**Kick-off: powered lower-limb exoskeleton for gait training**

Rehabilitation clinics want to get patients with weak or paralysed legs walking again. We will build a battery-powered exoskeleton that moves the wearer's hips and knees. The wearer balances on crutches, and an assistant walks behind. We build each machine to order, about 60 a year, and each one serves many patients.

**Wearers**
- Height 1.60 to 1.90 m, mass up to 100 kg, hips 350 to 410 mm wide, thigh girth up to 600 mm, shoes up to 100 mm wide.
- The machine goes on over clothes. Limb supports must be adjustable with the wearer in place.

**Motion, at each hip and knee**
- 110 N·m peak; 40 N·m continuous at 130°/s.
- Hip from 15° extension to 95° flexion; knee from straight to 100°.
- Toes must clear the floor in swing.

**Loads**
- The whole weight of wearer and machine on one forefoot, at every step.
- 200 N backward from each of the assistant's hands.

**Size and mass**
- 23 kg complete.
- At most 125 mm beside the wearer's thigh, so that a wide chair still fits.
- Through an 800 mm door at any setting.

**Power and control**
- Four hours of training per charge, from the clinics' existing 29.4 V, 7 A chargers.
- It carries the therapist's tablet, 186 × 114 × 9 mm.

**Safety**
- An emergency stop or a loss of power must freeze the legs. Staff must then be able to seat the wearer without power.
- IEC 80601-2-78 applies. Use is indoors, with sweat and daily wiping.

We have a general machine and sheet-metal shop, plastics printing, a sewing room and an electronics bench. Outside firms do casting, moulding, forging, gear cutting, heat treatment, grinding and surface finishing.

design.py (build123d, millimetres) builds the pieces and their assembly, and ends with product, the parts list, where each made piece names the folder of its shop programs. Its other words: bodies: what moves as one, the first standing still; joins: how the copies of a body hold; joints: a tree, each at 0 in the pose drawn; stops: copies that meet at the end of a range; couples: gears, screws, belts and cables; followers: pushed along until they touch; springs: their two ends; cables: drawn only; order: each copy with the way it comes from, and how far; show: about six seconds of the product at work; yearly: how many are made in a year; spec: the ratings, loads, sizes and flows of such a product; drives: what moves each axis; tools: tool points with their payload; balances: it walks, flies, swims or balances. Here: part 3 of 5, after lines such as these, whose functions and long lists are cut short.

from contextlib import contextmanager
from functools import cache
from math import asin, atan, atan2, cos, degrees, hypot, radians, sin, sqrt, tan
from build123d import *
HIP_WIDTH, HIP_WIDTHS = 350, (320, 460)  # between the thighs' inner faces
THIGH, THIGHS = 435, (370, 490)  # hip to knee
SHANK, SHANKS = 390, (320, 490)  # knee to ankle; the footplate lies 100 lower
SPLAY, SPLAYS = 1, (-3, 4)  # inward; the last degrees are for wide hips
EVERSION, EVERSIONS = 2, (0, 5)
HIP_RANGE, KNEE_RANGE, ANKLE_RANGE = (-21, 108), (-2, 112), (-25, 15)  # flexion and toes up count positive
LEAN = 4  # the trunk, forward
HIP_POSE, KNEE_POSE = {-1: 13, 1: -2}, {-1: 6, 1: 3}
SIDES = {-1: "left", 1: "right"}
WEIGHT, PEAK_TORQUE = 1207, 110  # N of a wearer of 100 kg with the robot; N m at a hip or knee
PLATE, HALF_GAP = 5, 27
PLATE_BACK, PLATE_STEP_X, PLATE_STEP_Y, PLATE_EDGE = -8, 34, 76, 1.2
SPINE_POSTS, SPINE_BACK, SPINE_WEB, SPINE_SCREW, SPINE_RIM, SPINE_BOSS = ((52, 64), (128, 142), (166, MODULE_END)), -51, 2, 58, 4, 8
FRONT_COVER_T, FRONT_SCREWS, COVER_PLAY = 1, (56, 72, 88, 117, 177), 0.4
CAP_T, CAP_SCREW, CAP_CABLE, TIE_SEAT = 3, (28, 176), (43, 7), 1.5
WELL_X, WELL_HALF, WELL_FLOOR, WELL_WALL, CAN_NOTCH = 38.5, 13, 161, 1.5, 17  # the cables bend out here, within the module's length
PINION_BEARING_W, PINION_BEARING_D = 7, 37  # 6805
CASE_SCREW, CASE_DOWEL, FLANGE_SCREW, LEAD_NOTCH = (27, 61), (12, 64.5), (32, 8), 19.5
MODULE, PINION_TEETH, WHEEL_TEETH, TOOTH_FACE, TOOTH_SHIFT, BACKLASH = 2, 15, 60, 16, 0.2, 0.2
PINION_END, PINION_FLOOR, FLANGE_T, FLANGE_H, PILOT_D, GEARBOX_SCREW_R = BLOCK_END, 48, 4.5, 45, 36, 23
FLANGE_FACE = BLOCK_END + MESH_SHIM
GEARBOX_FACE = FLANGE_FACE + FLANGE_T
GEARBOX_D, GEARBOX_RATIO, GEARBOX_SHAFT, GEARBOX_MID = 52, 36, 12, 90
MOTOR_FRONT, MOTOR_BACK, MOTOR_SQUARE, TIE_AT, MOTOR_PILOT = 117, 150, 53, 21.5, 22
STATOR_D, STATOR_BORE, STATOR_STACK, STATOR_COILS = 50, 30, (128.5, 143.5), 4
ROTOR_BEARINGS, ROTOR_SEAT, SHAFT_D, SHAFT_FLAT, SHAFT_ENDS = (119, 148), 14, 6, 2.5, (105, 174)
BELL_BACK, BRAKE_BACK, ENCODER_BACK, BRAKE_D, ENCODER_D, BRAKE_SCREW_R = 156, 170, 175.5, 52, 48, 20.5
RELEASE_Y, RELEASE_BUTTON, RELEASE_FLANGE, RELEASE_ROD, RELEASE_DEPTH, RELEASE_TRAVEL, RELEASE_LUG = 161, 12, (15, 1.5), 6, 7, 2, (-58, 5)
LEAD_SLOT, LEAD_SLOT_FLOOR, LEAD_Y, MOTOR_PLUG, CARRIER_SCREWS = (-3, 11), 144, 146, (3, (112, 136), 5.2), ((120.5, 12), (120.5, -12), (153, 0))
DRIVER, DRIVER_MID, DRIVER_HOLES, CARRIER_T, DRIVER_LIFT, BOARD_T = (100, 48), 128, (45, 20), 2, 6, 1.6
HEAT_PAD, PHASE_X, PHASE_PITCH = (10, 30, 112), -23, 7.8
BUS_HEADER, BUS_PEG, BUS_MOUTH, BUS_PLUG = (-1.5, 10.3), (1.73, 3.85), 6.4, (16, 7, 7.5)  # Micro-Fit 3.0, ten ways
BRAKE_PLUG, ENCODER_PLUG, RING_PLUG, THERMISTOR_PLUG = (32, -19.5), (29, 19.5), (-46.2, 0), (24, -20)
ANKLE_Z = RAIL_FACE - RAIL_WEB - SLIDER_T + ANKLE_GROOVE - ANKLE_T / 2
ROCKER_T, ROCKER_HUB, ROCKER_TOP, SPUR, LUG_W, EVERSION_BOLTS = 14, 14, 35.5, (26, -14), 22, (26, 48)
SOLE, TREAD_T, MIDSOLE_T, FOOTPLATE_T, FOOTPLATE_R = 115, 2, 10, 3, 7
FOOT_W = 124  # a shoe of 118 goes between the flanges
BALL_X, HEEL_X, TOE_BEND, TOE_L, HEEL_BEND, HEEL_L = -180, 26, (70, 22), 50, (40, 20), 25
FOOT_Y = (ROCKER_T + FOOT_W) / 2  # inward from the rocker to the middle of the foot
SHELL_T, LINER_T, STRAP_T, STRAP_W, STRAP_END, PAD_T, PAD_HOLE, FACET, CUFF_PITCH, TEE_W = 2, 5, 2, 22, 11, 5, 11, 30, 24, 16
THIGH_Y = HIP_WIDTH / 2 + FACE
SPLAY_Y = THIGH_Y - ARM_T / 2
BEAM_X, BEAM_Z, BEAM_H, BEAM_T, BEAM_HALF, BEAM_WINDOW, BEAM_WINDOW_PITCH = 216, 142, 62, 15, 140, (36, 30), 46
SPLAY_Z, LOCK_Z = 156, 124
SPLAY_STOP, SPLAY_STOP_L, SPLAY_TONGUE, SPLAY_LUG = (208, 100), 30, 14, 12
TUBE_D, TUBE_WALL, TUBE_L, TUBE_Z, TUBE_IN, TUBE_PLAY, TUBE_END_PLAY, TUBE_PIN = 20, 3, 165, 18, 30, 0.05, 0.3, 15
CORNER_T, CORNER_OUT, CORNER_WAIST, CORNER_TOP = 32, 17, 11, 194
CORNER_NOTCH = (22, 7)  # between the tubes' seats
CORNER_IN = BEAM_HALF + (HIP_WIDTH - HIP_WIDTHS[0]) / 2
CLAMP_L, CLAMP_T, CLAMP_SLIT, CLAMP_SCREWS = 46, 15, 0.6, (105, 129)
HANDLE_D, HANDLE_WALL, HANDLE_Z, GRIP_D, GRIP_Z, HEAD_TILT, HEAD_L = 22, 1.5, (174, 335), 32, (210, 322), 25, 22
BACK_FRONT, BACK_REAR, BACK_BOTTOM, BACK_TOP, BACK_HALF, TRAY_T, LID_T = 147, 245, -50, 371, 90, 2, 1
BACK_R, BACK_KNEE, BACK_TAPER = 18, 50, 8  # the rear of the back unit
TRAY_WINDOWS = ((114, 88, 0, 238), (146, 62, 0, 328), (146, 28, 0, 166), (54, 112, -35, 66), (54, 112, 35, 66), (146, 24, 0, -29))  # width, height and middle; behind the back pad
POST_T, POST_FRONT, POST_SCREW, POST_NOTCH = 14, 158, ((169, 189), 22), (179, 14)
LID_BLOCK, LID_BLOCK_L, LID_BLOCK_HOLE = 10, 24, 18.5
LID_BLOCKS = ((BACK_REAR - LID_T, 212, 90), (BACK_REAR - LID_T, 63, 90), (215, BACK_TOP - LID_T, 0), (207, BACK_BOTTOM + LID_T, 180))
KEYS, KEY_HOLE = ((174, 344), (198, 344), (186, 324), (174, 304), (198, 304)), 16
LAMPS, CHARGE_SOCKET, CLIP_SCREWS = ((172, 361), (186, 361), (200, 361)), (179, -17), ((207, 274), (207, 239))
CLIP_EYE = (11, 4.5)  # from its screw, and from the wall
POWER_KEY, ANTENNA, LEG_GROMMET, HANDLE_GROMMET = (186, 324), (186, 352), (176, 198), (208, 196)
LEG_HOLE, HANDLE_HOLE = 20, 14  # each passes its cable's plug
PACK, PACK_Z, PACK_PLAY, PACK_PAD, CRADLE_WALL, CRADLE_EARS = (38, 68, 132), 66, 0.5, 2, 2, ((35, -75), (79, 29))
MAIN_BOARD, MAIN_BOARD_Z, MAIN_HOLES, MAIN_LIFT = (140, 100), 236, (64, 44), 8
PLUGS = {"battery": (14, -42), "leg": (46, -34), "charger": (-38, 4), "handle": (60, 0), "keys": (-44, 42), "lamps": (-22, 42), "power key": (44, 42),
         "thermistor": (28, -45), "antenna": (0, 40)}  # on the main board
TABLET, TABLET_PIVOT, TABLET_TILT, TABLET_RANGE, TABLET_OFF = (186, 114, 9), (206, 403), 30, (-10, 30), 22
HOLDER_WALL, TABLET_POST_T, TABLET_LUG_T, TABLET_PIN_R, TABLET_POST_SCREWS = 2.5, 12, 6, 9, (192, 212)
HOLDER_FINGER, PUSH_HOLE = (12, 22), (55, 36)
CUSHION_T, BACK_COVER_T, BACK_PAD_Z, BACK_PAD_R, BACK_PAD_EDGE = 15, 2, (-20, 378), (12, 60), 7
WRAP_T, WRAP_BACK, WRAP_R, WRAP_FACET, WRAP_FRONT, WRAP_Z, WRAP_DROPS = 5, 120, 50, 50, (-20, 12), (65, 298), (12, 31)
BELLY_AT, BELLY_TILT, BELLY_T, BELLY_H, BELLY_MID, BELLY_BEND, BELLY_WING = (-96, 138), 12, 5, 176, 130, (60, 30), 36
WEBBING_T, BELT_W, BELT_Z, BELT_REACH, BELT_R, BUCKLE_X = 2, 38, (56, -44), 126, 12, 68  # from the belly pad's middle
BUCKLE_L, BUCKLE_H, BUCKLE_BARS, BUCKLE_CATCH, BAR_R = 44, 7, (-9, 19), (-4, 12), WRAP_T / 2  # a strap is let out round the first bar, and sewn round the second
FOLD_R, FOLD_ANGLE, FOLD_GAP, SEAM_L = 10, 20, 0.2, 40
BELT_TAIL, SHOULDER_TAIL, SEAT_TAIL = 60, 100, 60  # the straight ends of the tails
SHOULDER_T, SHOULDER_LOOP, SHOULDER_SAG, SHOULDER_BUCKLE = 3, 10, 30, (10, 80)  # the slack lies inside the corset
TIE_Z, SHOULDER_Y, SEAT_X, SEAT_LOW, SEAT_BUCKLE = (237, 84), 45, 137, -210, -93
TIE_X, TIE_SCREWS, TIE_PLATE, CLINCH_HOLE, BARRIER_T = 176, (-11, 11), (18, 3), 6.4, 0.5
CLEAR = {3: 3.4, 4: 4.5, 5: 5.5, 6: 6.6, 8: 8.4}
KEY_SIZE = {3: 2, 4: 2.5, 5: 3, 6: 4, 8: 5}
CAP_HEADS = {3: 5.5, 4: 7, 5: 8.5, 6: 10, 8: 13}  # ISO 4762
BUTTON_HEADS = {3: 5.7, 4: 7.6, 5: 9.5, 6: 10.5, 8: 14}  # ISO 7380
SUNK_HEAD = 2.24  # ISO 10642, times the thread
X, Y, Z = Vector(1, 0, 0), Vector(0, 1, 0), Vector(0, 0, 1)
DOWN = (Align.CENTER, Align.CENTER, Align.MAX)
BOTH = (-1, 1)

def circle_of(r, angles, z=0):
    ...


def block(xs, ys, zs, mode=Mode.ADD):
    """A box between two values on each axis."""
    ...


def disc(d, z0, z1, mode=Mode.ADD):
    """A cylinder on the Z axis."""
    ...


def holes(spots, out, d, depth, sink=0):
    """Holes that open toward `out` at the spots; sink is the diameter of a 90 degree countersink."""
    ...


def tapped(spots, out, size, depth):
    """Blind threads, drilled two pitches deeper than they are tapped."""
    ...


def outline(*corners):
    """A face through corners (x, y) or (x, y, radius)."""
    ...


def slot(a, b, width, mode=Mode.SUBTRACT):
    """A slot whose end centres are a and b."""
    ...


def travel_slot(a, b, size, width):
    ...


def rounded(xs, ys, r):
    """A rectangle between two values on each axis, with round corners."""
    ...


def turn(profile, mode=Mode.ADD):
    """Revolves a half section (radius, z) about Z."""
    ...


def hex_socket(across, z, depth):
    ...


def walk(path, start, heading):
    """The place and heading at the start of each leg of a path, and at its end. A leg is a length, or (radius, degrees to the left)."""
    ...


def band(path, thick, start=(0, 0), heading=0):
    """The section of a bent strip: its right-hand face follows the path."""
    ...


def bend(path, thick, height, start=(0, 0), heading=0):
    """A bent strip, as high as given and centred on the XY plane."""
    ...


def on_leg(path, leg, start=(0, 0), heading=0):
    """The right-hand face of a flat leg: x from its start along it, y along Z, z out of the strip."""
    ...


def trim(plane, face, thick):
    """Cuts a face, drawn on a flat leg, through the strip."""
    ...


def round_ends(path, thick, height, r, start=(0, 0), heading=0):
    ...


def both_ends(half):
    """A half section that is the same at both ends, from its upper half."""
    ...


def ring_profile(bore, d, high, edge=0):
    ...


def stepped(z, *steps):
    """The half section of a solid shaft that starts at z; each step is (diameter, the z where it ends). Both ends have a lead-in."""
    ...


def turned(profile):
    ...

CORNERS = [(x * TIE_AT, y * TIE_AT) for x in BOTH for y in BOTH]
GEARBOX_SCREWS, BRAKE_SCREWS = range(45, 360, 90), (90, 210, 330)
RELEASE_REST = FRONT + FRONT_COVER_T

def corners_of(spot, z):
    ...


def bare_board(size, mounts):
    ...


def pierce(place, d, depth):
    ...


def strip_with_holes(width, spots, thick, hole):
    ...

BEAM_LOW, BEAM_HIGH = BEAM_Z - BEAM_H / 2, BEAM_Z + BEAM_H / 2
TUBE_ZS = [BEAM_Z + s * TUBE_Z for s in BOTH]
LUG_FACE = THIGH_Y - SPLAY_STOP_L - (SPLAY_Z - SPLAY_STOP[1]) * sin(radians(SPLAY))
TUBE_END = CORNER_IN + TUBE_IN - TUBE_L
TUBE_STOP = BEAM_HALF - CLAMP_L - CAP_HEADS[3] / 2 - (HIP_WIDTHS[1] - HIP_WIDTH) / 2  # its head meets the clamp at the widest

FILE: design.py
def make_corner_block():
    """Joins guide tubes, hip arm and handle. Its own origin is on the beam's middle plane; +Y is outward."""
    out, waist, half, lug, foot = SPLAY_Y + CORNER_OUT, SPLAY_Y + CORNER_WAIST, CORNER_T / 2, LUG_FACE - SPLAY_LUG, SPLAY_STOP[1] - SPLAY_TONGUE / 2
    swing = [(SPLAY_Y - (SPLAY_Z - LOCK_Z) * sin(radians(angle)), LOCK_Z) for angle in SPLAYS]
    with BuildPart() as part:
        with BuildSketch(Plane.YZ):
            add(outline((CORNER_IN, BEAM_LOW, 2), (lug, BEAM_LOW, 6.2), (lug, foot, 2), (LUG_FACE, foot, 2), (LUG_FACE, BEAM_LOW, 3.2), (waist, BEAM_LOW, 8),
                        (waist, SPLAY_Z + 6, 10), (out, HANDLE_Z[0] - 2, 4), (out, CORNER_TOP, 2), (SPLAY_Y - CORNER_OUT, CORNER_TOP, 2), (SPLAY_Y - CORNER_OUT, BEAM_HIGH, 9), (CORNER_IN, BEAM_HIGH, 2)))
            travel_slot(*swing, 8, CLEAR[8])
            slot((CORNER_IN - 1, BEAM_Z), (CORNER_IN + CORNER_NOTCH[0], BEAM_Z), CORNER_NOTCH[1])
        extrude(amount=half, both=True)
        holes([(half, SPLAY_Y, SPLAY_Z)], X, 8.2, CORNER_T)
        holes([(half, CORNER_IN + TUBE_PIN, z) for z in TUBE_ZS], X, 5, CORNER_T)
        holes([(0, CORNER_IN, z) for z in TUBE_ZS], -Y, TUBE_D + TUBE_PLAY, TUBE_IN + TUBE_END_PLAY, TUBE_D + 1)
        holes([(0, SPLAY_Y, CORNER_TOP)], Z, HANDLE_D + 0.03, CORNER_TOP - HANDLE_Z[0], HANDLE_D + 1)
    return part.part


GUIDE_PROFILE = both_ends([(TUBE_D / 2 - TUBE_WALL, TUBE_L / 2), (TUBE_D / 2 - 0.6, TUBE_L / 2), (TUBE_D / 2, TUBE_L / 2 - 1)])


def make_guide_tube():
    """A slip fit in the corner block, clear of the seat's floor: it is turned by hand until the holes line up, and pinned before its retaining compound sets."""
    with BuildPart() as part:
        turn(GUIDE_PROFILE)
        holes([(TUBE_D / 2, 0, TUBE_STOP - TUBE_END - TUBE_L / 2)], X, 3, TUBE_WALL + 1)
        holes([(TUBE_D / 2, 0, TUBE_L / 2 - TUBE_IN + TUBE_PIN)], X, 5, TUBE_D)
    return part.part


POST_Y = BACK_HALF - TRAY_T - POST_T / 2
POST_SCREWS = [(x, BEAM_Z + s * POST_SCREW[1]) for x in POST_SCREW[0] for s in BOTH]


def grooves(length):
    holes([(BEAM_X, length / 2, z) for z in TUBE_ZS], Y, TUBE_D, length)


def make_pelvic_beam():
    with BuildPart() as part:
        with BuildSketch(Plane.YZ.offset(BEAM_X)):
            with Locations((0, BEAM_Z)):
                RectangleRounded(2 * BEAM_HALF, BEAM_H, 2)
                with GridLocations(BEAM_WINDOW_PITCH, 0, 3, 1):
                    RectangleRounded(*BEAM_WINDOW, 7, mode=Mode.SUBTRACT)
        extrude(amount=-BEAM_T)
        grooves(2 * BEAM_HALF)
        holes([(BEAM_X, s * y, BEAM_Z) for s in BOTH for y in CLAMP_SCREWS], X, 6, BEAM_T)
        holes([(BEAM_X, s * POST_Y, BEAM_Z) for s in BOTH], X, CLEAR[8], BEAM_T)
    return part.part


def make_tube_clamp():
    with BuildPart() as part:
        with BuildSketch(Plane.YZ.offset(BEAM_X + CLAMP_SLIT)):
            with Locations((0, BEAM_Z)):
                RectangleRounded(CLAMP_L, BEAM_H, 2)
        extrude(amount=CLAMP_T)
        grooves(CLAMP_L)
        holes([(BEAM_X + CLAMP_SLIT, y - BEAM_HALF + CLAMP_L / 2, BEAM_Z) for y in CLAMP_SCREWS], -X, CLEAR[6], CLAMP_T)
    return part.part


def make_beam_post():
    back = BEAM_X - BEAM_T
    with BuildPart() as part:
        with BuildSketch(Plane.XZ):
            add(outline((POST_FRONT, BEAM_LOW, 8), (back, BEAM_LOW, 1), (back, BEAM_HIGH, 1), (POST_FRONT, BEAM_HIGH, 8)))
            add(rounded((0, POST_NOTCH[0]), (BEAM_Z - POST_NOTCH[1], BEAM_Z + POST_NOTCH[1]), 7), mode=Mode.SUBTRACT)
        extrude(amount=POST_T / 2, both=True)
        holes([(x, POST_T / 2, z) for x, z in POST_SCREWS], Y, 6, POST_T)
        tapped([(back, 0, BEAM_Z)], X, 8, 17)
    return part.part


HANDLE_LEAD = (CORNER_TOP + GRIP_Z[0]) / 2
HEAD_TOP = Pos(0, 0, HANDLE_Z[1] + 5) * Rot(0, HEAD_TILT, 0) * Pos(0, 0, HEAD_L)


def make_handle_tube():
    with BuildPart() as part:
        disc(HANDLE_D, *HANDLE_Z)
        disc(HANDLE_D - 2 * HANDLE_WALL, *HANDLE_Z, Mode.SUBTRACT)
        holes([(0, -HANDLE_D / 2, HANDLE_LEAD)], -Y, 7, HANDLE_WALL + 2)  # the key's lead
    return part.part


def make_handle_grip():
    low, high = GRIP_Z
    return turned([(HANDLE_D / 2, low), (GRIP_D / 2, low, 3), (GRIP_D / 2, high, 2), (HANDLE_D / 2, high)])


def make_handle_head():
    """Leans back, so that the key lies under the assistant's thumb."""
    with BuildPart() as part:
        disc(28, GRIP_Z[1], HANDLE_Z[1] + 5)
        with Locations((0, 0, HANDLE_Z[1] + 5)):
            Sphere(14.6)
        with Locations(HEAD_TOP):
            Cylinder(13, HEAD_L, align=DOWN)
        fillet(part.edges().sort_by(Axis.Z)[-1], 2.5)
        disc(HANDLE_D + 0.4, GRIP_Z[1], HANDLE_Z[1], Mode.SUBTRACT)
        disc(HANDLE_D - 2 * HANDLE_WALL - 1, GRIP_Z[1], HANDLE_Z[1] + 6, Mode.SUBTRACT)
        pierce(HEAD_TOP, KEY_HOLE, TRAY_T + 1)
        pierce(HEAD_TOP * Pos(0, 0, -TRAY_T), 19, HEAD_L - 1)
    return part.part


def panel_key(cap):
    """A 16 mm snap-in key or socket for a 2 mm panel; cap is its outline above the panel."""
    r = KEY_HOLE / 2 - 0.05
    return turned([(0, -18), (r - 1, -18), (r - 1, -12), (r, -12), (r, -6), (r + 0.5, -TRAY_T), (r, -TRAY_T), (r, 0), (9.2, 0), (9.2, 1), (8.2, 2), *cap])


def make_key():
    return panel_key([(6, 2), (6, 1.4), (5.2, 1.4), (5.2, 2.2), (0, 2.6)])


def make_power_key():
    return panel_key([(6, 2), (6, 1.4), (5.2, 1.4), (5.2, 3), (0, 3)])


def make_emergency_stop():
    return panel_key([(6, 2), (6, 4), (10, 4), (10, 8, 2), (0, 9.5)])


def make_charge_socket():
    return panel_key([(6, 2), (6, -8), (0, -8)])


def make_antenna():
    return panel_key([(8.2, 14, 4), (0, 14)])


def make_lamp():
    with BuildPart() as part:
        turn([(0, 0), (1.9, 0), (1.9, 1), (1.5, 1), (1.5, 5.2, 1.4), (0, 5.2)])
        block((-1.5, 1.5), (-0.25, 0.25), (-4, 0))
    return part.part


def make_cable_grip(d, hole):
    """A split bushing, which grips the cable as it snaps in."""
    r = hole / 2
    return turned([(d / 2, -TRAY_T - 4), (r - 0.5, -TRAY_T - 4), (r + 0.4, -TRAY_T), (r - 0.05, -TRAY_T), (r - 0.05, 0), (r + 1.5, 0), (r + 1.5, 3, 1), (d / 2, 3)])


def make_handle_grommet():
    return turned([(1.7, -HANDLE_WALL - 2), (3.5, -HANDLE_WALL - 2), (4, -HANDLE_WALL - 1), (3.5, -HANDLE_WALL - 1), (3.5, 0), (4.8, 0), (4.8, 1.5, 0.7), (1.7, 1.5)])


def make_cable_clip():
    with BuildPart() as part:
        block((-5, 8), (-5, 5), (0, 1.5))
        with Locations(Plane(origin=(CLIP_EYE[0], 0, CLIP_EYE[1]), z_dir=Y)):
            Cylinder(CLIP_EYE[1], 10)
            Cylinder(3, 10, mode=Mode.SUBTRACT)
        holes([(0, 0, 1.5)], Z, CLEAR[4], 1.5)
    return part.part


# ================================================================ back unit
BACK_CHIN = BACK_REAR - (BACK_KNEE - BACK_BOTTOM) * tan(radians(BACK_TAPER))
BACK_KNEE_R = 60
EARS = [(s * y, z) for y, z in CRADLE_EARS for s in BOTH]
TIE_NUTS = [(TIE_X, z + off) for z in TIE_Z for off in TIE_SCREWS]
STANDOFFS = [(y, z + MAIN_BOARD_Z) for y, z, _ in corners_of(MAIN_HOLES, 0)] + [(y, z + PACK_Z) for y, z in EARS]


def lid_block_place(x, z, angle, side):
    return Pos(x, side * (BACK_HALF - TRAY_T - LID_BLOCK / 2), z) * Rot(0, angle, 0)


LID_SIDE_SCREWS = [((at := (lid_block_place(*spot, 1) * Pos(0, 0, -LID_BLOCK_HOLE)).position).X, at.Z) for spot in LID_BLOCKS]


def make_back_tray():
    """The frame of the back unit: the corset lies on its web, and the beam passes through its sides."""
    r = 2 * TRAY_T
    side = BACK_REAR - BACK_FRONT - r
    with BuildPart() as part:
        section = band([side, (r, 90), 2 * (BACK_HALF - r), (r, 90), side], TRAY_T, (BACK_REAR, BACK_HALF), 180)
        extrude(Pos(0, 0, BACK_BOTTOM) * section, amount=BACK_TOP - BACK_BOTTOM, dir=Z)
        with BuildSketch(Plane.XZ):
            add(outline((0, BACK_BOTTOM), (BACK_CHIN, BACK_BOTTOM, BACK_R), (BACK_REAR, BACK_KNEE, BACK_KNEE_R), (BACK_REAR, BACK_TOP, BACK_R), (0, BACK_TOP)))
            add(outline(*[(x, z, 1) for x, z in ((BEAM_X - BEAM_T - 0.4, BEAM_LOW - 0.4), (BEAM_X + 16, BEAM_LOW - 0.4), (BEAM_X + 16, BEAM_HIGH + 0.4), (BEAM_X - BEAM_T - 0.4, BEAM_HIGH + 0.4))]), mode=Mode.SUBTRACT)
        extrude(amount=BACK_HALF, both=True, mode=Mode.INTERSECT)
        for s in BOTH:
            keys = [*KEYS, CHARGE_SOCKET] if s < 0 else [POWER_KEY, ANTENNA]
            for spots, d in ((keys, KEY_HOLE), (LID_SIDE_SCREWS, CLEAR[4]), (POST_SCREWS, CLEAR[6]), ([LEG_GROMMET], LEG_HOLE), ([HANDLE_GROMMET], HANDLE_HOLE), (TIE_NUTS, CLINCH_HOLE)):
                holes([(x, s * BACK_HALF, z) for x, z in spots], s * Y, d, TRAY_T)
        holes([(x, -BACK_HALF, z) for x, z in LAMPS], -Y, 3.1, TRAY_T)
        holes([(x, -BACK_HALF, z) for x, z in CLIP_SCREWS], -Y, CLEAR[4], TRAY_T)
        holes([(BACK_FRONT, y, z) for y, z in STANDOFFS], -X, 4.2, TRAY_T)
        with BuildSketch(Plane.YZ.offset(BACK_FRONT)):
            for width, height, y, z in TRAY_WINDOWS:
                with Locations((y, z)):
                    RectangleRounded(width, height, 10)
        extrude(amount=TRAY_T, mode=Mode.SUBTRACT)
    return part.part


def make_back_lid():
    """Bottom, back and top in one strip. It is drawn in side view: Y is up."""
    front, width = BACK_FRONT + TRAY_T + 0.3, 2 * (BACK_HALF - TRAY_T - COVER_PLAY)
    bends = (BACK_R, 90 - BACK_TAPER), (BACK_KNEE_R, BACK_TAPER), (BACK_R, 90)
    a, b, c = [r * tan(radians(angle / 2)) for r, angle in bends]
    path = [BACK_CHIN - front - a, bends[0], hypot(BACK_REAR - BACK_CHIN, BACK_KNEE - BACK_BOTTOM) - a - b, bends[1], BACK_TOP - BACK_KNEE - b - c, bends[2], BACK_REAR - front - c]
    with BuildPart() as part:
        bend(path, LID_T, width, (front, BACK_BOTTOM))
        round_ends(path, LID_T, width, 3, (front, BACK_BOTTOM))
        for spot in LID_BLOCKS:
            for s in BOTH:
                pierce(Rot(-90, 0, 0) * lid_block_place(*spot, s) * Pos(0, 0, LID_T), CLEAR[4], LID_T)
        holes([(x, BACK_TOP, 0) for x in TABLET_POST_SCREWS], Y, CLEAR[4], LID_T)
        with BuildSketch(Plane.XZ.offset(-BACK_BOTTOM)):  # vents under the batteries
            with Locations((BACK_FRONT + 32, 0)), GridLocations(0, 12, 1, 9):
                SlotOverall(36, 4)
        extrude(amount=LID_T, both=True, mode=Mode.SUBTRACT)
    return part.part


def make_lid_block():
    with BuildPart() as part:
        Box(LID_BLOCK, LID_BLOCK, LID_BLOCK_L, align=DOWN)
        tapped([(0, 0, 0)], Z, 4, 9)
        holes([(0, LID_BLOCK / 2, -LID_BLOCK_HOLE)], Y, 4, LID_BLOCK)
    return part.part


PACK_Y = PACK[1] / 2 + PACK_PLAY / 2


def make_battery():
    with BuildPart() as part:
        with BuildSketch():
            RectangleRounded(*PACK[:2], 8)
        extrude(amount=PACK[2] / 2, both=True)
    return part.part


def make_battery_cradle():
    """Holds both packs against the tray's web, by a foam pad. Its origin is on that web, between the packs."""
    deep, half, high = PACK[0] + PACK_PAD, PACK_Y + PACK[1] / 2 + PACK_PLAY, PACK[2] / 2 + PACK_PLAY
    seat = MAIN_LIFT - TRAY_T
    with BuildPart() as part:
        block((0.3, deep + CRADLE_WALL), (-half - CRADLE_WALL, half + CRADLE_WALL), (-high - CRADLE_WALL, high + CRADLE_WALL))
        fillet(part.edges().filter_by(Axis.X), 3)
        for y, z in EARS:
            block((seat, seat + 4), (y - 8.5, y + 8.5), (z - 7, z + 7))
        block((0, deep), (-half, half), (-high, high), Mode.SUBTRACT)
        for s in BOTH:
            block((18, 30), (s * 6, s * 22), (high - 1, high + 4), Mode.SUBTRACT)  # the pack's leads
        with BuildSketch(Plane.YZ.offset(deep)):
            with GridLocations(2 * PACK_Y, 62, 2, 2):
                RectangleRounded(48, 46, 8)
        extrude(amount=CRADLE_WALL, mode=Mode.SUBTRACT)
        holes([(seat + 4, y, z) for y, z in EARS], X, CLEAR[3], 4)
    return part.part


def make_battery_pad():
    """Squeezed by a third."""
    with BuildPart() as part:
        block((-1.5 * PACK_PAD, 0), (-60, 60), (-7, 7))
    return part.part


def make_main_board():
    with BuildPart() as part:
        bare_board(MAIN_BOARD, MAIN_HOLES)
    return part.part

def make_tablet_post():
    x, z = TABLET_PIVOT
    a, b = TABLET_POST_SCREWS
    with BuildPart() as part:
        with BuildSketch(Plane.XZ):
            add(outline((a - 7, BACK_TOP, 1), (b + 7, BACK_TOP, 1), (x + 12, z + 13, 12), (x - 14, z + 13, 12)))
        extrude(amount=TABLET_POST_T / 2, both=True)
        holes([(x, TABLET_POST_T / 2, z)], Y, 5.1, TABLET_POST_T)
        holes([(x - TABLET_PIN_R, TABLET_POST_T / 2, z)], Y, 3, TABLET_POST_T)
        tapped([(x, 0, BACK_TOP) for x in TABLET_POST_SCREWS], -Z, 4, 10)
    return part.part


def make_tablet_holder():
    """A tray with two lugs; its origin is on the pivot, and Z looks out of the screen."""
    floor, inner = TABLET_OFF + HOLDER_WALL, TABLET_POST_T / 2
    top = floor + TABLET[2]
    with BuildPart() as part:
        with BuildSketch(Plane.YZ):
            add(outline((-34, TABLET_OFF), (-12, -14, 13), (12, -14, 13), (34, TABLET_OFF)))
            SlotArc(Edge.make_circle(TABLET_PIN_R, start_angle=TABLET_TILT + TABLET_RANGE[0] - 89, end_angle=TABLET_TILT + TABLET_RANGE[1] - 91), 3.34, mode=Mode.SUBTRACT)
            Circle(2.6, mode=Mode.SUBTRACT)
        extrude(amount=inner + TABLET_LUG_T, both=True)
        block((-inner, inner), (-40, 40), (-20, TABLET_OFF), Mode.SUBTRACT)
        with BuildSketch(Plane.XY.offset(TABLET_OFF)):
            RectangleRounded(TABLET[0] + 4.6, TABLET[1] + 4.6, 6)
        extrude(amount=top + 1.4 - TABLET_OFF)
        with BuildSketch(Plane.XY.offset(floor)):
            RectangleRounded(TABLET[0] + 0.6, TABLET[1] + 0.6, 4)
        extrude(amount=TABLET[2] + 2, mode=Mode.SUBTRACT)
        for s in BOTH:  # two barbed fingers, which a thumb bends aside by their tabs with 7 N; the tablet is pushed out through the floor
            edge, (wide, long) = s * (TABLET[1] / 2 + 0.3), HOLDER_FINGER
            finger = outline((edge + 2 * s, top), (edge - s, top), (edge - s, top + 0.3), (edge, top + 2.5), (edge, top + 4.5), (edge + 2 * s, top + 4.5, 1))
            extrude(Plane.YZ * finger, amount=wide / 2, both=True)
            for k in BOTH:
                block((k * wide / 2, k * (wide / 2 + 1)), (edge - s * long, edge + 3 * s), (TABLET_OFF, top + 2), Mode.SUBTRACT)
            holes([(s * PUSH_HOLE[0], 0, floor)], Z, PUSH_HOLE[1], HOLDER_WALL)
        block((TABLET[0] / 2, TABLET[0]), (-8, 8), (floor + 1, top + 2), Mode.SUBTRACT)  # for the charging plug
    return part.part


def make_tablet():
    with BuildPart() as part:
        with BuildSketch():
            RectangleRounded(*TABLET[:2], 8)
        extrude(amount=TABLET[2])
        with BuildSketch(Plane.XY.offset(TABLET[2])):
            Rectangle(152, 92)
        extrude(amount=-0.3, mode=Mode.SUBTRACT)
    return part.part


# ================================================================ corset
PAD_FRONT = BACK_FRONT - BARRIER_T - CUSHION_T - BACK_COVER_T
WRAP_CORNER = WRAP_R + WRAP_FACET * sin(radians(45))
WRAP_HALF = WRAP_BACK / 2 + WRAP_CORNER


def pad_outline(inset):
    (low, high), half = BACK_PAD_Z, BACK_HALF - inset
    lower, upper = [r - inset for r in BACK_PAD_R]
    return outline((-half, low + inset, lower), (half, low + inset, lower), (half, high - inset, upper), (-half, high - inset, upper))


def padding(inset, mode=Mode.ADD):
    """The back pad's body with rounded edges, this far under its cover's outside."""
    body = extrude(Plane.YZ.offset(PAD_FRONT + inset) * pad_outline(inset), amount=BACK_FRONT - PAD_FRONT - inset, dir=X, mode=Mode.PRIVATE).solid()
    add(body.fillet(BACK_PAD_EDGE - inset, body.faces().sort_by(Axis.X)[0].edges()), mode=mode)


def make_back_cover():
    with BuildPart() as part:
        padding(0)
        padding(BACK_COVER_T, Mode.SUBTRACT)
    return part.part


def make_back_cushion():
    """The cover draws its edges round."""
    with BuildPart() as part:
        extrude(Plane.YZ.offset(BACK_FRONT - BARRIER_T) * pad_outline(BACK_COVER_T), amount=CUSHION_T, dir=-X)
    return part.part


def make_back_barrier():
    """Closes the tray's windows: it insulates the board from the wearer, and keeps sweat off it."""
    with BuildPart() as part:
        extrude(Plane.YZ.offset(BACK_FRONT) * pad_outline(2 * BACK_COVER_T), amount=BARRIER_T, dir=-X)
    return part.part


def make_corset():
    """Wraps the trunk from behind; its top edge falls toward the front."""
    (front, lower_front), (low, high), (drop, full_drop) = WRAP_FRONT, WRAP_Z, WRAP_DROPS
    side, corner = PAD_FRONT - WEBBING_T - WRAP_CORNER - front, (WRAP_R, 45)
    path, start = [side, corner, WRAP_FACET, corner, WRAP_BACK, corner, WRAP_FACET, corner, side], (front, -WRAP_HALF)
    at, heading = walk(path, start, 0)[2]
    nose = [(-1, low), (lower_front - front, low), (0, high - full_drop), (side, high - drop), (side, high), (-1, high)]
    slope = [(0, high - drop), (WRAP_FACET, high), (0, high)]
    with BuildPart() as part:
        extrude(Pos(0, 0, low) * band(path, WRAP_T, start), amount=high - drop - low, dir=Z)
        extrude(Pos(0, 0, high - drop) * band(path[2:7], WRAP_T, tuple(at)[:2], heading), amount=drop, dir=Z)
        for leg, cut in ((0, nose), (2, slope)):
            trim(on_leg(path, leg, start), outline(*cut), WRAP_T)
            trim(on_leg(path, 8 - leg, start), outline(*[(path[leg] - x, z) for x, z in cut]), WRAP_T)
    return part.part


def centred(path, heading, x=0):
    """Where a symmetric path starts if the middle of its middle leg lies at (x, 0)."""
    a, b = [at for at, _ in walk(path, (0, 0), heading)[len(path) // 2:][:2]]
    return x - (a.X + b.X) / 2, -(a.Y + b.Y) / 2


def make_belly_pad():
    """Its outer face looks toward +X."""
    path, heading = [BELLY_WING, BELLY_BEND, BELLY_MID, BELLY_BEND, BELLY_WING], 90 - BELLY_BEND[1]
    start = centred(path, heading)
    with BuildPart() as part:
        bend(path, BELLY_T, BELLY_H, start, heading)
        round_ends(path, BELLY_T, BELLY_H, BELLY_WING - 1, start, heading)
    return part.part


FOLDED = 2 * WEBBING_T + FOLD_GAP


def hairpin(hand, thick=WEBBING_T):
    """The legs that take a strap round a buckle's bar, to the left (1) or the right (-1), and lay it back on itself."""
    outside, lean = thick * (hand > 0), radians(FOLD_ANGLE)
    r = max(BAR_R, thick) + outside
    drop = r * (1 + cos(lean)) - 2 * outside - FOLD_GAP - FOLD_R * (1 - cos(lean))
    return [(r, hand * (180 + FOLD_ANGLE)), drop / sin(lean), (FOLD_R, -hand * FOLD_ANGLE)]


HAIRPIN_L = -walk(hairpin(1), (0, 0), 0)[-1][0].X


def make_belt():
    """Each end is threaded through its buckle, and its tail of 170 lies back on it: the girth of 900 can be set from 750 to 1150."""
    (r, angle), lean = BELLY_BEND, radians(BELLY_BEND[1])
    slant = (WRAP_HALF - WRAP_T - WEBBING_T - BELLY_MID / 2 - r * sin(lean) - BELT_R * (1 - sin(lean))) / cos(lean)
    side = BUCKLE_X + BUCKLE_BARS[0] - r * (1 - cos(lean)) - slant * sin(lean) - BELT_R * cos(lean)
    half = [(r, -angle), slant, (BELT_R, angle - 90), side, *hairpin(1), side - HAIRPIN_L, (BELT_R + FOLDED, 90 - angle), slant, (r + FOLDED, angle), BELT_TAIL]
    path = [*half[::-1], BELLY_MID, *half]
    with BuildPart() as part:
        bend(path, WEBBING_T, BELT_W, centred(path, 90), 90)
    return part.part


def make_belt_tab():
    """A loop round the buckle's second bar, sewn to both faces of the corset. Y looks outward."""
    leg = BELT_REACH - BUCKLE_X - BUCKLE_BARS[1]
    with BuildPart() as part:
        bend([leg, (BAR_R, -180), leg], WEBBING_T, BELT_W, (BELT_REACH - BUCKLE_X, 0), 180)
    return part.part


def make_apron():
    """Hangs from the belly pad. It is drawn in side view: Y is up."""
    path, start = [48, (40, 15), 50], (BELLY_T, 44 - BELLY_H / 2)
    with BuildPart() as part:
        bend(path, PAD_T, 96, start, -90)
        round_ends(path, PAD_T, 96, 8, start, -90)
    return part.part


def make_shoulder_strap():
    """Hangs slack from the back pad, and is sewn round its buckle's second bar. It is drawn in side view: Y is up."""
    top, (x, z) = BACK_PAD_Z[1] - 16, SHOULDER_BUCKLE
    run = PAD_FRONT - 2 * SHOULDER_LOOP - SHOULDER_SAG - x - BUCKLE_BARS[1]
    path = [SEAM_L, (SHOULDER_LOOP, 180), top - SHOULDER_SAG - z, (SHOULDER_SAG, -90), run, *hairpin(-1, SHOULDER_T), 30]
    with BuildPart() as part:
        bend(path, SHOULDER_T, BELT_W, (PAD_FRONT, top - SEAM_L), 90)
    return part.part


def make_chest_strap():
    """Runs from the belly pad through the shoulder strap's buckle. Together they are 620 long between their seams, and can be set from 460 to 750."""
    start, heading = tuple(Vector(*BELLY_AT) + Vector(BELLY_T + WEBBING_T, BELLY_H / 2 - 24 - SEAM_L).rotate(Axis.Z, BELLY_TILT))[:2], 90 + BELLY_TILT
    (x, z), over, sag = SHOULDER_BUCKLE, [SEAM_L, (SHOULDER_LOOP, -180)], (SHOULDER_SAG, 90 - BELLY_TILT)
    fall = (walk([*over, sag], start, heading)[-1][0].Y - z + WEBBING_T) / cos(radians(BELLY_TILT))
    run = x + BUCKLE_BARS[0] - walk([*over, fall, sag], start, heading)[-1][0].X
    with BuildPart() as part:
        bend([*over, fall, sag, run, *hairpin(1), run - HAIRPIN_L, (SHOULDER_SAG - FOLDED, -sag[1]), SHOULDER_TAIL], WEBBING_T, BELT_W, start, heading)
    return part.part


SEAT_HALF, SEAT_TOP = BACK_HALF + WEBBING_T, TIE_Z[1] + BELT_W / 2


def make_seat_strap():
    """Hangs in a loop from the lower tie's right side, and is threaded through the buckle on the left; it is drawn let out. Its own X is across the body, Y up."""
    r = 70
    low = SEAT_LOW + WEBBING_T + r
    with BuildPart() as part:
        bend([SEAT_TOP - low, (r, -90), 2 * (SEAT_HALF - r), (r, -90), SEAT_BUCKLE + BUCKLE_BARS[0] - low, *hairpin(1), SEAT_TAIL], WEBBING_T, BELT_W, (SEAT_HALF, SEAT_TOP), -90)
    return part.part


def make_seat_tab():
    """Hangs from the lower tie's left side, and is sewn round the buckle's second bar."""
    with BuildPart() as part:
        bend([SEAT_TOP - SEAT_BUCKLE - BUCKLE_BARS[1], *hairpin(-1), SEAM_L], WEBBING_T, BELT_W, (-SEAT_HALF - WEBBING_T, SEAT_TOP), -90)
    return part.part


def make_strap_tail():
    """Sewn to the seat strap's free end: a pull on it draws the strap tight, and it keeps the end from running out of the buckle."""
    with BuildPart() as part:
        with BuildSketch():
            add(outline((0, -8), (92, -12, 2), (92, 12, 2), (0, 8)))
        extrude(amount=WEBBING_T)
    return part.part


def make_corset_tie():
    """One length of webbing from wall to wall of the tray, round the back pad. The corset is sewn to its middle."""
    r, half, end = BACK_PAD_EDGE + WEBBING_T, BACK_HALF + WEBBING_T, TIE_X + TIE_PLATE[0]
    side = end - PAD_FRONT - BACK_PAD_EDGE
    with BuildPart() as part:
        bend([side, (r, 90), 2 * (half - r), (r, 90), side], WEBBING_T, BELT_W, (end, half), 180)
        for s in BOTH:
            holes([(TIE_X, s * half, z) for z in TIE_SCREWS], s * Y, CLEAR[5], WEBBING_T)
    return part.part


def make_tie_plate():
    """Clamps a tie's end over its whole width."""
    return strip_with_holes(TIE_PLATE[0], TIE_SCREWS, TIE_PLATE[1], CLEAR[5])


def make_buckle():
    """Both halves, latched. The bar across its nose locks the tail against the loaded strap."""
    nose, half = -BUCKLE_L / 2, BELT_W / 2 + 0.5
    with BuildPart() as part:
        with BuildSketch():
            RectangleRounded(BUCKLE_L, BELT_W + 8, 3)
        extrude(amount=BUCKLE_H)
        chamfer(part.faces().sort_by(Axis.Z)[-1].edges(), 1)
        block((nose, BUCKLE_CATCH[0]), (-half, half), (0, FOLDED), Mode.SUBTRACT)
        for span in ((nose + 4, BUCKLE_CATCH[0]), (BUCKLE_CATCH[1], -nose)):
            block(span, (-half, half), (0, BUCKLE_H), Mode.SUBTRACT)
        with Locations(*[Plane(origin=(x, 0, BAR_R), z_dir=Y) for x in BUCKLE_BARS]):
            Cylinder(BAR_R - 0.05, 2 * half)
    return part.part


# ================================================================ fasteners and bearings
def shank_of(size, length):
    lead = min(0.12 * size, 0.6)
    return [(0, -length), (size / 2 - lead, -length), (size / 2, lead - length)]


def make_screw(standard, size, length):
    r = size / 2
    with BuildPart() as part:
        if standard == "ISO4762":
            head = CAP_HEADS[size] / 2
            turn([*shank_of(size, length), (r, 0), (head, 0), (head, 0.9 * size), (0.9 * head, size), (0, size)])
            hex_socket(KEY_SIZE[size] + 0.5 + (size > 4) / 2, size, 0.55 * size)
        elif standard == "ISO7380":
            head, high = BUTTON_HEADS[size] / 2, 0.55 * size
            turn([*shank_of(size, length), (r, 0), (head, 0), (head, 0.15 * high), (0.9 * head, 0.4 * high), (0.4 * head, high), (0, high)])
            hex_socket(KEY_SIZE[size], high, 0.6 * high)
        elif standard == "ISO10642":
            head = SUNK_HEAD * r
            turn([*shank_of(size, length), (r, r - head), (head, 0), (0, 0)])
            hex_socket(KEY_SIZE[size], 0, 0.4 * size)
        elif standard == "ISO4017":
            turn([*shank_of(size, length), (r, 0), (0, 0)])
            with BuildSketch():
                RegularPolygon(CAP_HEADS[size] / 2, 6, major_radius=False)
            extrude(amount=2 * size / 3)
        elif standard == "ISO4026":
            turn([*shank_of(size, length), (r, 0), (0, 0)])
            hex_socket(size / 2, 0, 0.39 * length)
        else:  # a pan head screw that cuts its own thread
            turn([(0, -length), (0.3, -length), (r, 2.3 - length), (r, 0), (2.75, 0), (2.75, 1.4), (1.8, 2.4), (0, 2.4)])
    return part.part


def make_nut(size, across, high, collar=0):
    with BuildPart() as part:
        with BuildSketch():
            RegularPolygon(across / 2, 6, major_radius=False)
        extrude(amount=high)
        if collar:
            disc(across - 0.5, high, high + collar)
        disc(size, 0, high + collar, Mode.SUBTRACT)
    return part.part


def make_washer(bore, d, thick):
    return turned(ring_profile(bore, d, thick))


def make_dowel(d, length):
    return turned(stepped(0, (d, length)))


def make_cross_pin(d, length):
    """Slotted, and drawn as its hole squeezes it."""
    with BuildPart() as part:
        turn(ring_profile(0.6 * d, d, length, 0.4))
        block((0, d), (-0.25, 0.25), (0, length), Mode.SUBTRACT)
    return part.part


def make_t_nut(length):
    return turned([(2, -length), (2.7, -length), (2.7, 0), (5, 0), (5, 1, 0.6), (2, 1)])


def make_clinch_nut():
    return turned([(2.5, -0.9), (CLINCH_HOLE / 2, -0.9), (CLINCH_HOLE / 2, 0), (4.35, 0), (4.35, 2), (2.5, 2)])


def make_standoff(length):
    return turned(ring_profile(3, 4.2, length))


def make_bearing_ring(bore, d, width, outer):
    race = bore + 0.32 * (d - bore)
    if not outer:
        return turned([(bore / 2, 0.3), (bore / 2 + 0.3, 0), (race / 2, 0), (race / 2, width), (bore / 2 + 0.3, width), (bore / 2, width - 0.3)])
    shield, r = (d - 0.3 * (d - bore)) / 2, race / 2 + 0.1
    return turned([(r, 0.3), (shield, 0.3), (shield, 0), (d / 2 - 0.3, 0), (d / 2, 0.3), (d / 2, width - 0.3), (d / 2 - 0.3, width), (shield, width), (shield, width - 0.3), (r, width - 0.3)])


# ================================================================ where the copies lie, and the order in which they go together
places, bodies, order = {}, {"trunk": []}, []
joins, joints, stops, couples, followers, springs, drives, cables = [], [], [], [], [], [], [], []
benches = [order]
FLIP, LAY, HANG, ALONG = Rot(0, 180, 0), Rot(90, 0, 0), Rot(-90, 0, 0), Rot(-90, 0, 0)


def point(frame, *spot):
    return [round(v, 3) for v in (frame * Pos(*spot)).position]


def way(frame, direction):
    return [round(v, 6) for v in (frame * Pos(direction)).position - frame.position]


def facing(frame, spot, out):
    """A place in the frame whose Z looks toward `out`."""
    return frame * Location(Plane(origin=spot, z_dir=out))


def copy(piece, body, place):
    places.setdefault(piece, []).append(place)
    bodies.setdefault(body, []).append(name := f"{piece}-{len(places[piece])}")
    return name


def step(names, come, travel):
    benches[-1].append({"put": names, "from": come, "travel": travel} if benches[-1] else {"put": names})


def put(piece, body, *where, come=Z, travel=150, on=None, by=None):
    """One step of the assembly: copies that all come from one side, which is given in the first one's own frame. `on` and `by` join them to a copy."""
    names = [copy(piece, body, place) for place in where]
    step(names, way(where[0], come), travel)
    joins.extend([name, on, by] for name in names if on)
    return names[0] if len(names) == 1 else names


def fasten(piece, body, frame, spots, out, travel=60, **join):
    return put(piece, body, *[facing(frame, spot, out) for spot in spots], travel=travel, **join)


@contextmanager
def group(name, come, travel=300):
    """What is put in here is built aside, and then brought in as one."""
    benches.append([])
    yield
    steps = benches.pop()
    first = not benches[-1]
    benches[-1] += [{"group": name, "steps": steps}, {"put": [f"@{name}"]} if first else {"put": [f"@{name}"], "from": come, "travel": travel}]


def bearing(size, inner_body, outer_body, place, come, shaft=None, seat=None):
    inner, outer = copy(f"Bearing {size} inner", inner_body, place), copy(f"Bearing {size} outer", outer_body, place)
    step([inner, outer], way(place, come), 80)
    joins.extend([ring, mate, "press"] for ring, mate in ((inner, shaft), (outer, seat)) if mate)
    return inner, outer


def joint(name, kind, on, moves, frame, axis, limits=None, now=0, at=(0, 0, 0), **more):
    joints.append({"name": name, "type": kind, "on": on, "moves": moves, "at": point(frame, *at), "axis": way(frame, axis), **({"range": [v - now for v in limits]} if limits else {}), **more})


def ends(name, between):
    """Both ends of a joint's range are stops between the same two copies."""
    stops.extend({"joint": name, "at": at, "between": between} for at in next(j for j in joints if j["name"] == name)["range"])


def cable(d, *stations, finish="black rubber"):
    """Each station is a body, a frame, a spot and a heading in that frame."""
    cables.append({"d": d, "finish": finish, "through": [[body, point(frame, *spot), way(frame, Vector(*heading).normalized())] for body, frame, spot, heading in stations]})


def two_wires(d, apart, *stations, finishes=("red rubber", "black rubber")):
    """Both leads of a part, side by side."""
    for s, finish in zip(BOTH, finishes):
        cable(d, *[(body, frame, Vector(*spot) + apart * s * d / 2, heading) for body, frame, spot, heading in stations], finish=finish)


def clip_eye(k, up):
    x, z = CLIP_SCREWS[k]
    return x - CLIP_EYE[0], TRAY_T + CLIP_EYE[1] - BACK_HALF, z + up


def plug(name, height, side=1):
    """A spot so high above one of the main board's plugs."""
    return BACK_FRONT + MAIN_LIFT + BOARD_T + height, side * PLUGS[name][0], MAIN_BOARD_Z + PLUGS[name][1]


def leg_frames(trunk, side):
    """Upright frames on the thigh's middle plane: at the hip on the arm and on the thigh, at the knee on the thigh and on the shank; then the ankle and the foot."""
    arm = trunk * Pos(0, side * SPLAY_Y, SPLAY_Z) * Rot(-side * SPLAY, 0, 0) * Pos(0, side * (THIGH_Y - SPLAY_Y), -SPLAY_Z)
    upper = arm * Rot(0, HIP_POSE[side], 0)
    lower = upper * Pos(0, 0, -THIGH)
    shank = lower * Rot(0, -KNEE_POSE[side], 0)
    ankle = shank * Pos(0, side * ANKLE_Z, -SHANK)
    rocker = ankle * Rot(0, ANKLE_RANGE[1], 0)
    foot = rocker * Pos(0, 0, -EVERSION_BOLTS[0]) * Rot(side * EVERSION, 0, 0) * Pos(0, 0, EVERSION_BOLTS[0])
    return arm, upper, lower, shank, ankle, rocker, foot


HIP_Z = HEEL_BEND[0] - min(point(leg_frames(Rot(0, -LEAN, 0), -1)[-1], HEEL_X, FOOT_Y + s * FOOT_W / 2, HEEL_BEND[0] - SOLE)[2] for s in BOTH)
TRUNK = Pos(0, 0, HIP_Z) * Rot(0, -LEAN, 0)
WIDE_HIPS = {f"{leg} hip width": (HIP_WIDTHS[1] - HIP_WIDTH) / 2 for leg in SIDES.values()}  # a large wearer's hips are set before the cuffs


def seated(side):
    """It is set to its wearer while it sits on a stool."""
    return {f"{SIDES[side]} hip": 90 - HIP_POSE[side], f"{SIDES[side]} knee": 90 - KNEE_POSE[side]}


def turned_for(side):
    """For pieces drawn upright for the right side."""
    return Rot(0, 0, 0 if side > 0 else 180)


def bus_sides(name):
    """A hip's driver takes the leg's cable and hands it on; a knee's only takes it."""
    return BOTH if "hip" in name else [-1]


def bus_way(s):
    """Spots and headings of a leg cable, from its plug on a driver out into the end cap's well."""
    rear, (x, z) = DRIVER_MID + BUS_HEADER[0] + BUS_MOUTH + BUS_PLUG[2], CAP_CABLE
    return [((MOTOR_SQUARE / 2 + DRIVER_LIFT + BOARD_T + BUS_PLUG[1] / 2, rear, s * BUS_HEADER[1]), Y), ((x, WELL_FLOOR - 4, s * z), Y), ((x, WELL_FLOOR, s * z), Y)]


def drive(name, body, frame, gears, twist, side):
    """Motor, brake, encoder, gearbox and pinion as one cartridge. Returns the brake."""
    pinion_body, rotor_body = f"{name} pinion", f"{name} rotor"
    fixed = frame * ALONG
    pinion_ratio = WHEEL_TEETH / PINION_TEETH
    slow = gears * Rot(0, -pinion_ratio * twist, 0) * ALONG * Rot(0, 0, -90 + 180 / PINION_TEETH)
    with group(f"{name} drive", way(frame, Y), 200):
        box = copy("Gearbox", body, fixed), copy("Gearbox output", pinion_body, slow), copy("Gearbox input", rotor_body, fixed)
        step(list(box), None, 0)
        put("Gearbox flange", body, fixed, come=-Z)
        fasten("Sunk screw M3x10", body, fixed, circle_of(GEARBOX_SCREW_R, GEARBOX_SCREWS, FLANGE_FACE), -Z)
        put("Pinion shim", body, fixed, come=-Z, travel=60)
        with group(f"{name} pinion", way(fixed, -Z), 60):
            pinion = put("Bevel pinion", pinion_body, slow)
            bearing(6805, pinion_body, body, slow * Pos(0, 0, PINION_END - PINION_BEARING_W), Z, shaft=pinion)
        joins.append([pinion, box[1], "press"])
        with group(f"{name} motor", way(fixed, Z), 100):
            housing = put("Motor housing", body, fixed)
            stator = put("Stator", body, fixed, on=housing, by="glue")
            with group(f"{name} shaft", way(fixed, Z), 100):
                shaft = put("Rotor shaft", rotor_body, fixed)
                rotor = put("Rotor", rotor_body, fixed, on=shaft, by="glue")
                rings = [bearing(688, rotor_body, body, fixed * Pos(0, 0, z), s * Z, shaft=shaft)[1] for z, s in zip(ROTOR_BEARINGS, BOTH)]
            joins.append([rings[0], housing, "press"])
            put("Preload washer", body, fixed * Pos(0, 0, ROTOR_BEARINGS[1] + 5))
            joins.append([rings[1], put("End bell", body, fixed), "glue"])
        fasten("Cap screw M4x45", body, fixed, [(x, y, BELL_BACK) for x, y in CORNERS], Z)
        brake = copy("Brake", body, fixed), copy("Brake disc", rotor_body, fixed)
        step(list(brake), way(fixed, Z), 60)
        joins.append([brake[1], shaft, "glue"])
        put("Encoder magnet", rotor_body, fixed, on=shaft, by="glue")
        put("Motor encoder", body, fixed)
        fasten("Button screw M3x25", body, fixed, circle_of(BRAKE_SCREW_R, BRAKE_SCREWS, ENCODER_BACK), Z)
    fasten("Cap screw M4x12", body, fixed, corners_of(FLANGE_SCREW, GEARBOX_FACE), Z, 20)

    carrier = fixed * Location(Plane(origin=(MOTOR_SQUARE / 2, 0, DRIVER_MID), x_dir=Z, z_dir=X))
    with group(f"{name} carrier", way(carrier, Z), 60):
        plate = put("Board carrier", body, carrier)
        put("Standoff M3x6", body, *[carrier * Pos(spot) for spot in corners_of(DRIVER_HOLES, 0)], come=-Z, on=plate, by="press")
        put("Heat pad", body, carrier * Pos(HEAT_PAD[2] - DRIVER_MID, 0, CARRIER_T), on=plate, by="glue")
    fasten("Button screw M3x8", body, carrier, [(along - DRIVER_MID, y, CARRIER_T) for along, y in CARRIER_SCREWS], Z)
    put("Driver board", body, carrier * Pos(0, 0, DRIVER_LIFT), travel=60)
    fasten("Button screw M3x6", body, carrier, corners_of(DRIVER_HOLES, DRIVER_LIFT + BOARD_T), Z)
    put("Motor plug", body, fixed, come=Y, travel=40, on=housing, by="glue")  # by an adhesive pad
    top, mouth = MOTOR_SQUARE / 2 + DRIVER_LIFT + BOARD_T, DRIVER_MID + BUS_HEADER[0] + BUS_MOUTH
    put("Bus plug", body, *[frame * Location(Plane(origin=(top + BUS_PLUG[1] / 2, mouth, s * BUS_HEADER[1]), x_dir=Z, z_dir=Y)) for s in bus_sides(name)])
    benches[-1][-1] = {"put": benches[-1][-1]["put"], "path": [way(frame, BUS_PLUG[2] * Y), way(frame, 30 * X)]}

    joint(pinion_body, "hinge", body, pinion_body, gears, Y, at=(0, GEARBOX_FACE, 0))
    joint(rotor_body, "hinge", body, rotor_body, gears, Y, at=(0, sum(STATOR_STACK) / 2, 0))
    couples.append({"follows": pinion_body, "drive": name, "ratio": side * pinion_ratio, "between": [pinion, f"Bevel wheel-{len(places['Bevel wheel'])}"]})
    couples.append({"follows": rotor_body, "drive": pinion_body, "ratio": GEARBOX_RATIO, "between": [box[2], box[1]], "unit": True})
    # 0.4 N m rated and 3600 rpm through 144:1 at 80%; the peak is the gearbox's 30 N m, which puts 230 MPa on the roots of the pinion's hardened teeth.
    # The brake holds 144 N m at the joint.
    drives.append({"joint": name, "by": [stator, rotor], "rated": 45, "peak": PEAK_TORQUE, "speed": 150, "brake": True})

    lead = lambda d, *stations: cable(d, *[(body, frame, spot, heading) for spot, heading in stations])
    phases, hand = DRIVER_MID + PHASE_X, 1 if gears == frame else -1
    middle, (near, far), thick = MOTOR_PLUG
    coil, lane = 2 - STATOR_D / 2, -(MOTOR_SQUARE + thick) / 2
    for k in (-1, 0, 1):
        x, y, z = middle + 3.5 * k, phases + 2.4 * k, -k * PHASE_PITCH
        lead(1.9, ((x, LEAD_Y, coil), -Z), ((x, LEAD_Y - 6, lane), -Y), ((x, far, lane), -Y))
        lead(1.9, ((x, near, lane), -Y), ((x + 7, y, lane), X), ((top, y, lane), X), ((top + 8, y, lane + 8), Z), ((top + 8, y, z - 7), Z), ((top + 1.5, phases, z), -X), ((top, phases, z), -X))
    x, y, z = LEAD_SLOT[1] - 1.6, DRIVER_MID + THERMISTOR_PLUG[0], THERMISTOR_PLUG[1]
    lead(1.5, ((x, LEAD_Y, coil + 2), -Z), ((x + 6, LEAD_Y, lane), X), ((top + 5, y, lane), X), ((top + 9.5, y, (lane + z) / 2), Z), ((top + 4.5, y, z), -X))
    for start, d, (along, across) in ((BRAKE_BACK - 5, BRAKE_D, BRAKE_PLUG), (BRAKE_BACK + 1, ENCODER_D, ENCODER_PLUG)):
        x, y, s = sqrt((d / 2) ** 2 - 18**2), DRIVER_MID + along, 1 if across > 0 else -1
        lead(1.5, ((x, start, s * 18), (x, 0, s * 18)), ((x + 13, start - 2, s * 28), (1, -0.3, 0)), ((top + 6, y + 2, s * 28.6), (1, -0.3, 0)), ((top + 10.6, y, s * 24), -s * Z), ((top + 6, y, across), -X))
    out, y = hand * (HALF_GAP - 1.8), DRIVER_MID + RING_PLUG[0]
    ring_way = (((LEAD_NOTCH, sqrt(35**2 - LEAD_NOTCH**2), out), Y), ((LEAD_NOTCH, PLATE_STEP_Y - 2, out), Y), ((LEAD_NOTCH + 6, y + 5, out + 2 * hand), X + Y),
                ((top + 3, y + 9, out + 2 * hand), X), ((top + 13, y + 5, hand * 13), (0, -0.4, -hand)), ((top + 4.5, y, RING_PLUG[1]), -X))
    two_wires(1.6, X - Y, *[(body, frame, *station) for station in ring_way], finishes=("black rubber", "grey rubber"))  # supply pair and data
    return brake[0]


def brake_release(name, body, frame, brake):
    """The button with its return spring, and the front cover that keeps them in."""
    release, seat = f"{name} brake release", (RELEASE_REST + RELEASE_FLANGE[1], RELEASE_Y, 0)
    with group(release, way(frame, -X), 70):
        button = fasten("Release button", release, frame, [(RELEASE_REST, RELEASE_Y, 0)], X)
        spring = fasten("Release spring", body, frame, [seat], X)
    place = frame * Pos(RELEASE_REST, 0, 0) * Rot(0, -90, 0)
    cover = put("Front cover", body, place, travel=40)
    fasten("Button screw M3x6", body, place, [(0, y, FRONT_COVER_T) for y in FRONT_SCREWS], Z)
    joint(release, "slide", body, release, frame, X, (0, RELEASE_TRAVEL), at=((RELEASE_LUG[0] + SPINE_BACK) / 2, RELEASE_Y, 0))
    stops.extend({"joint": release, "at": at, "between": [button, other]} for at, other in ((0, cover), (RELEASE_TRAVEL, brake)))
    springs.append({"copy": spring, "from": [release, point(frame, *seat)], "to": [body, point(frame, RELEASE_LUG[0], RELEASE_Y, 0)]})
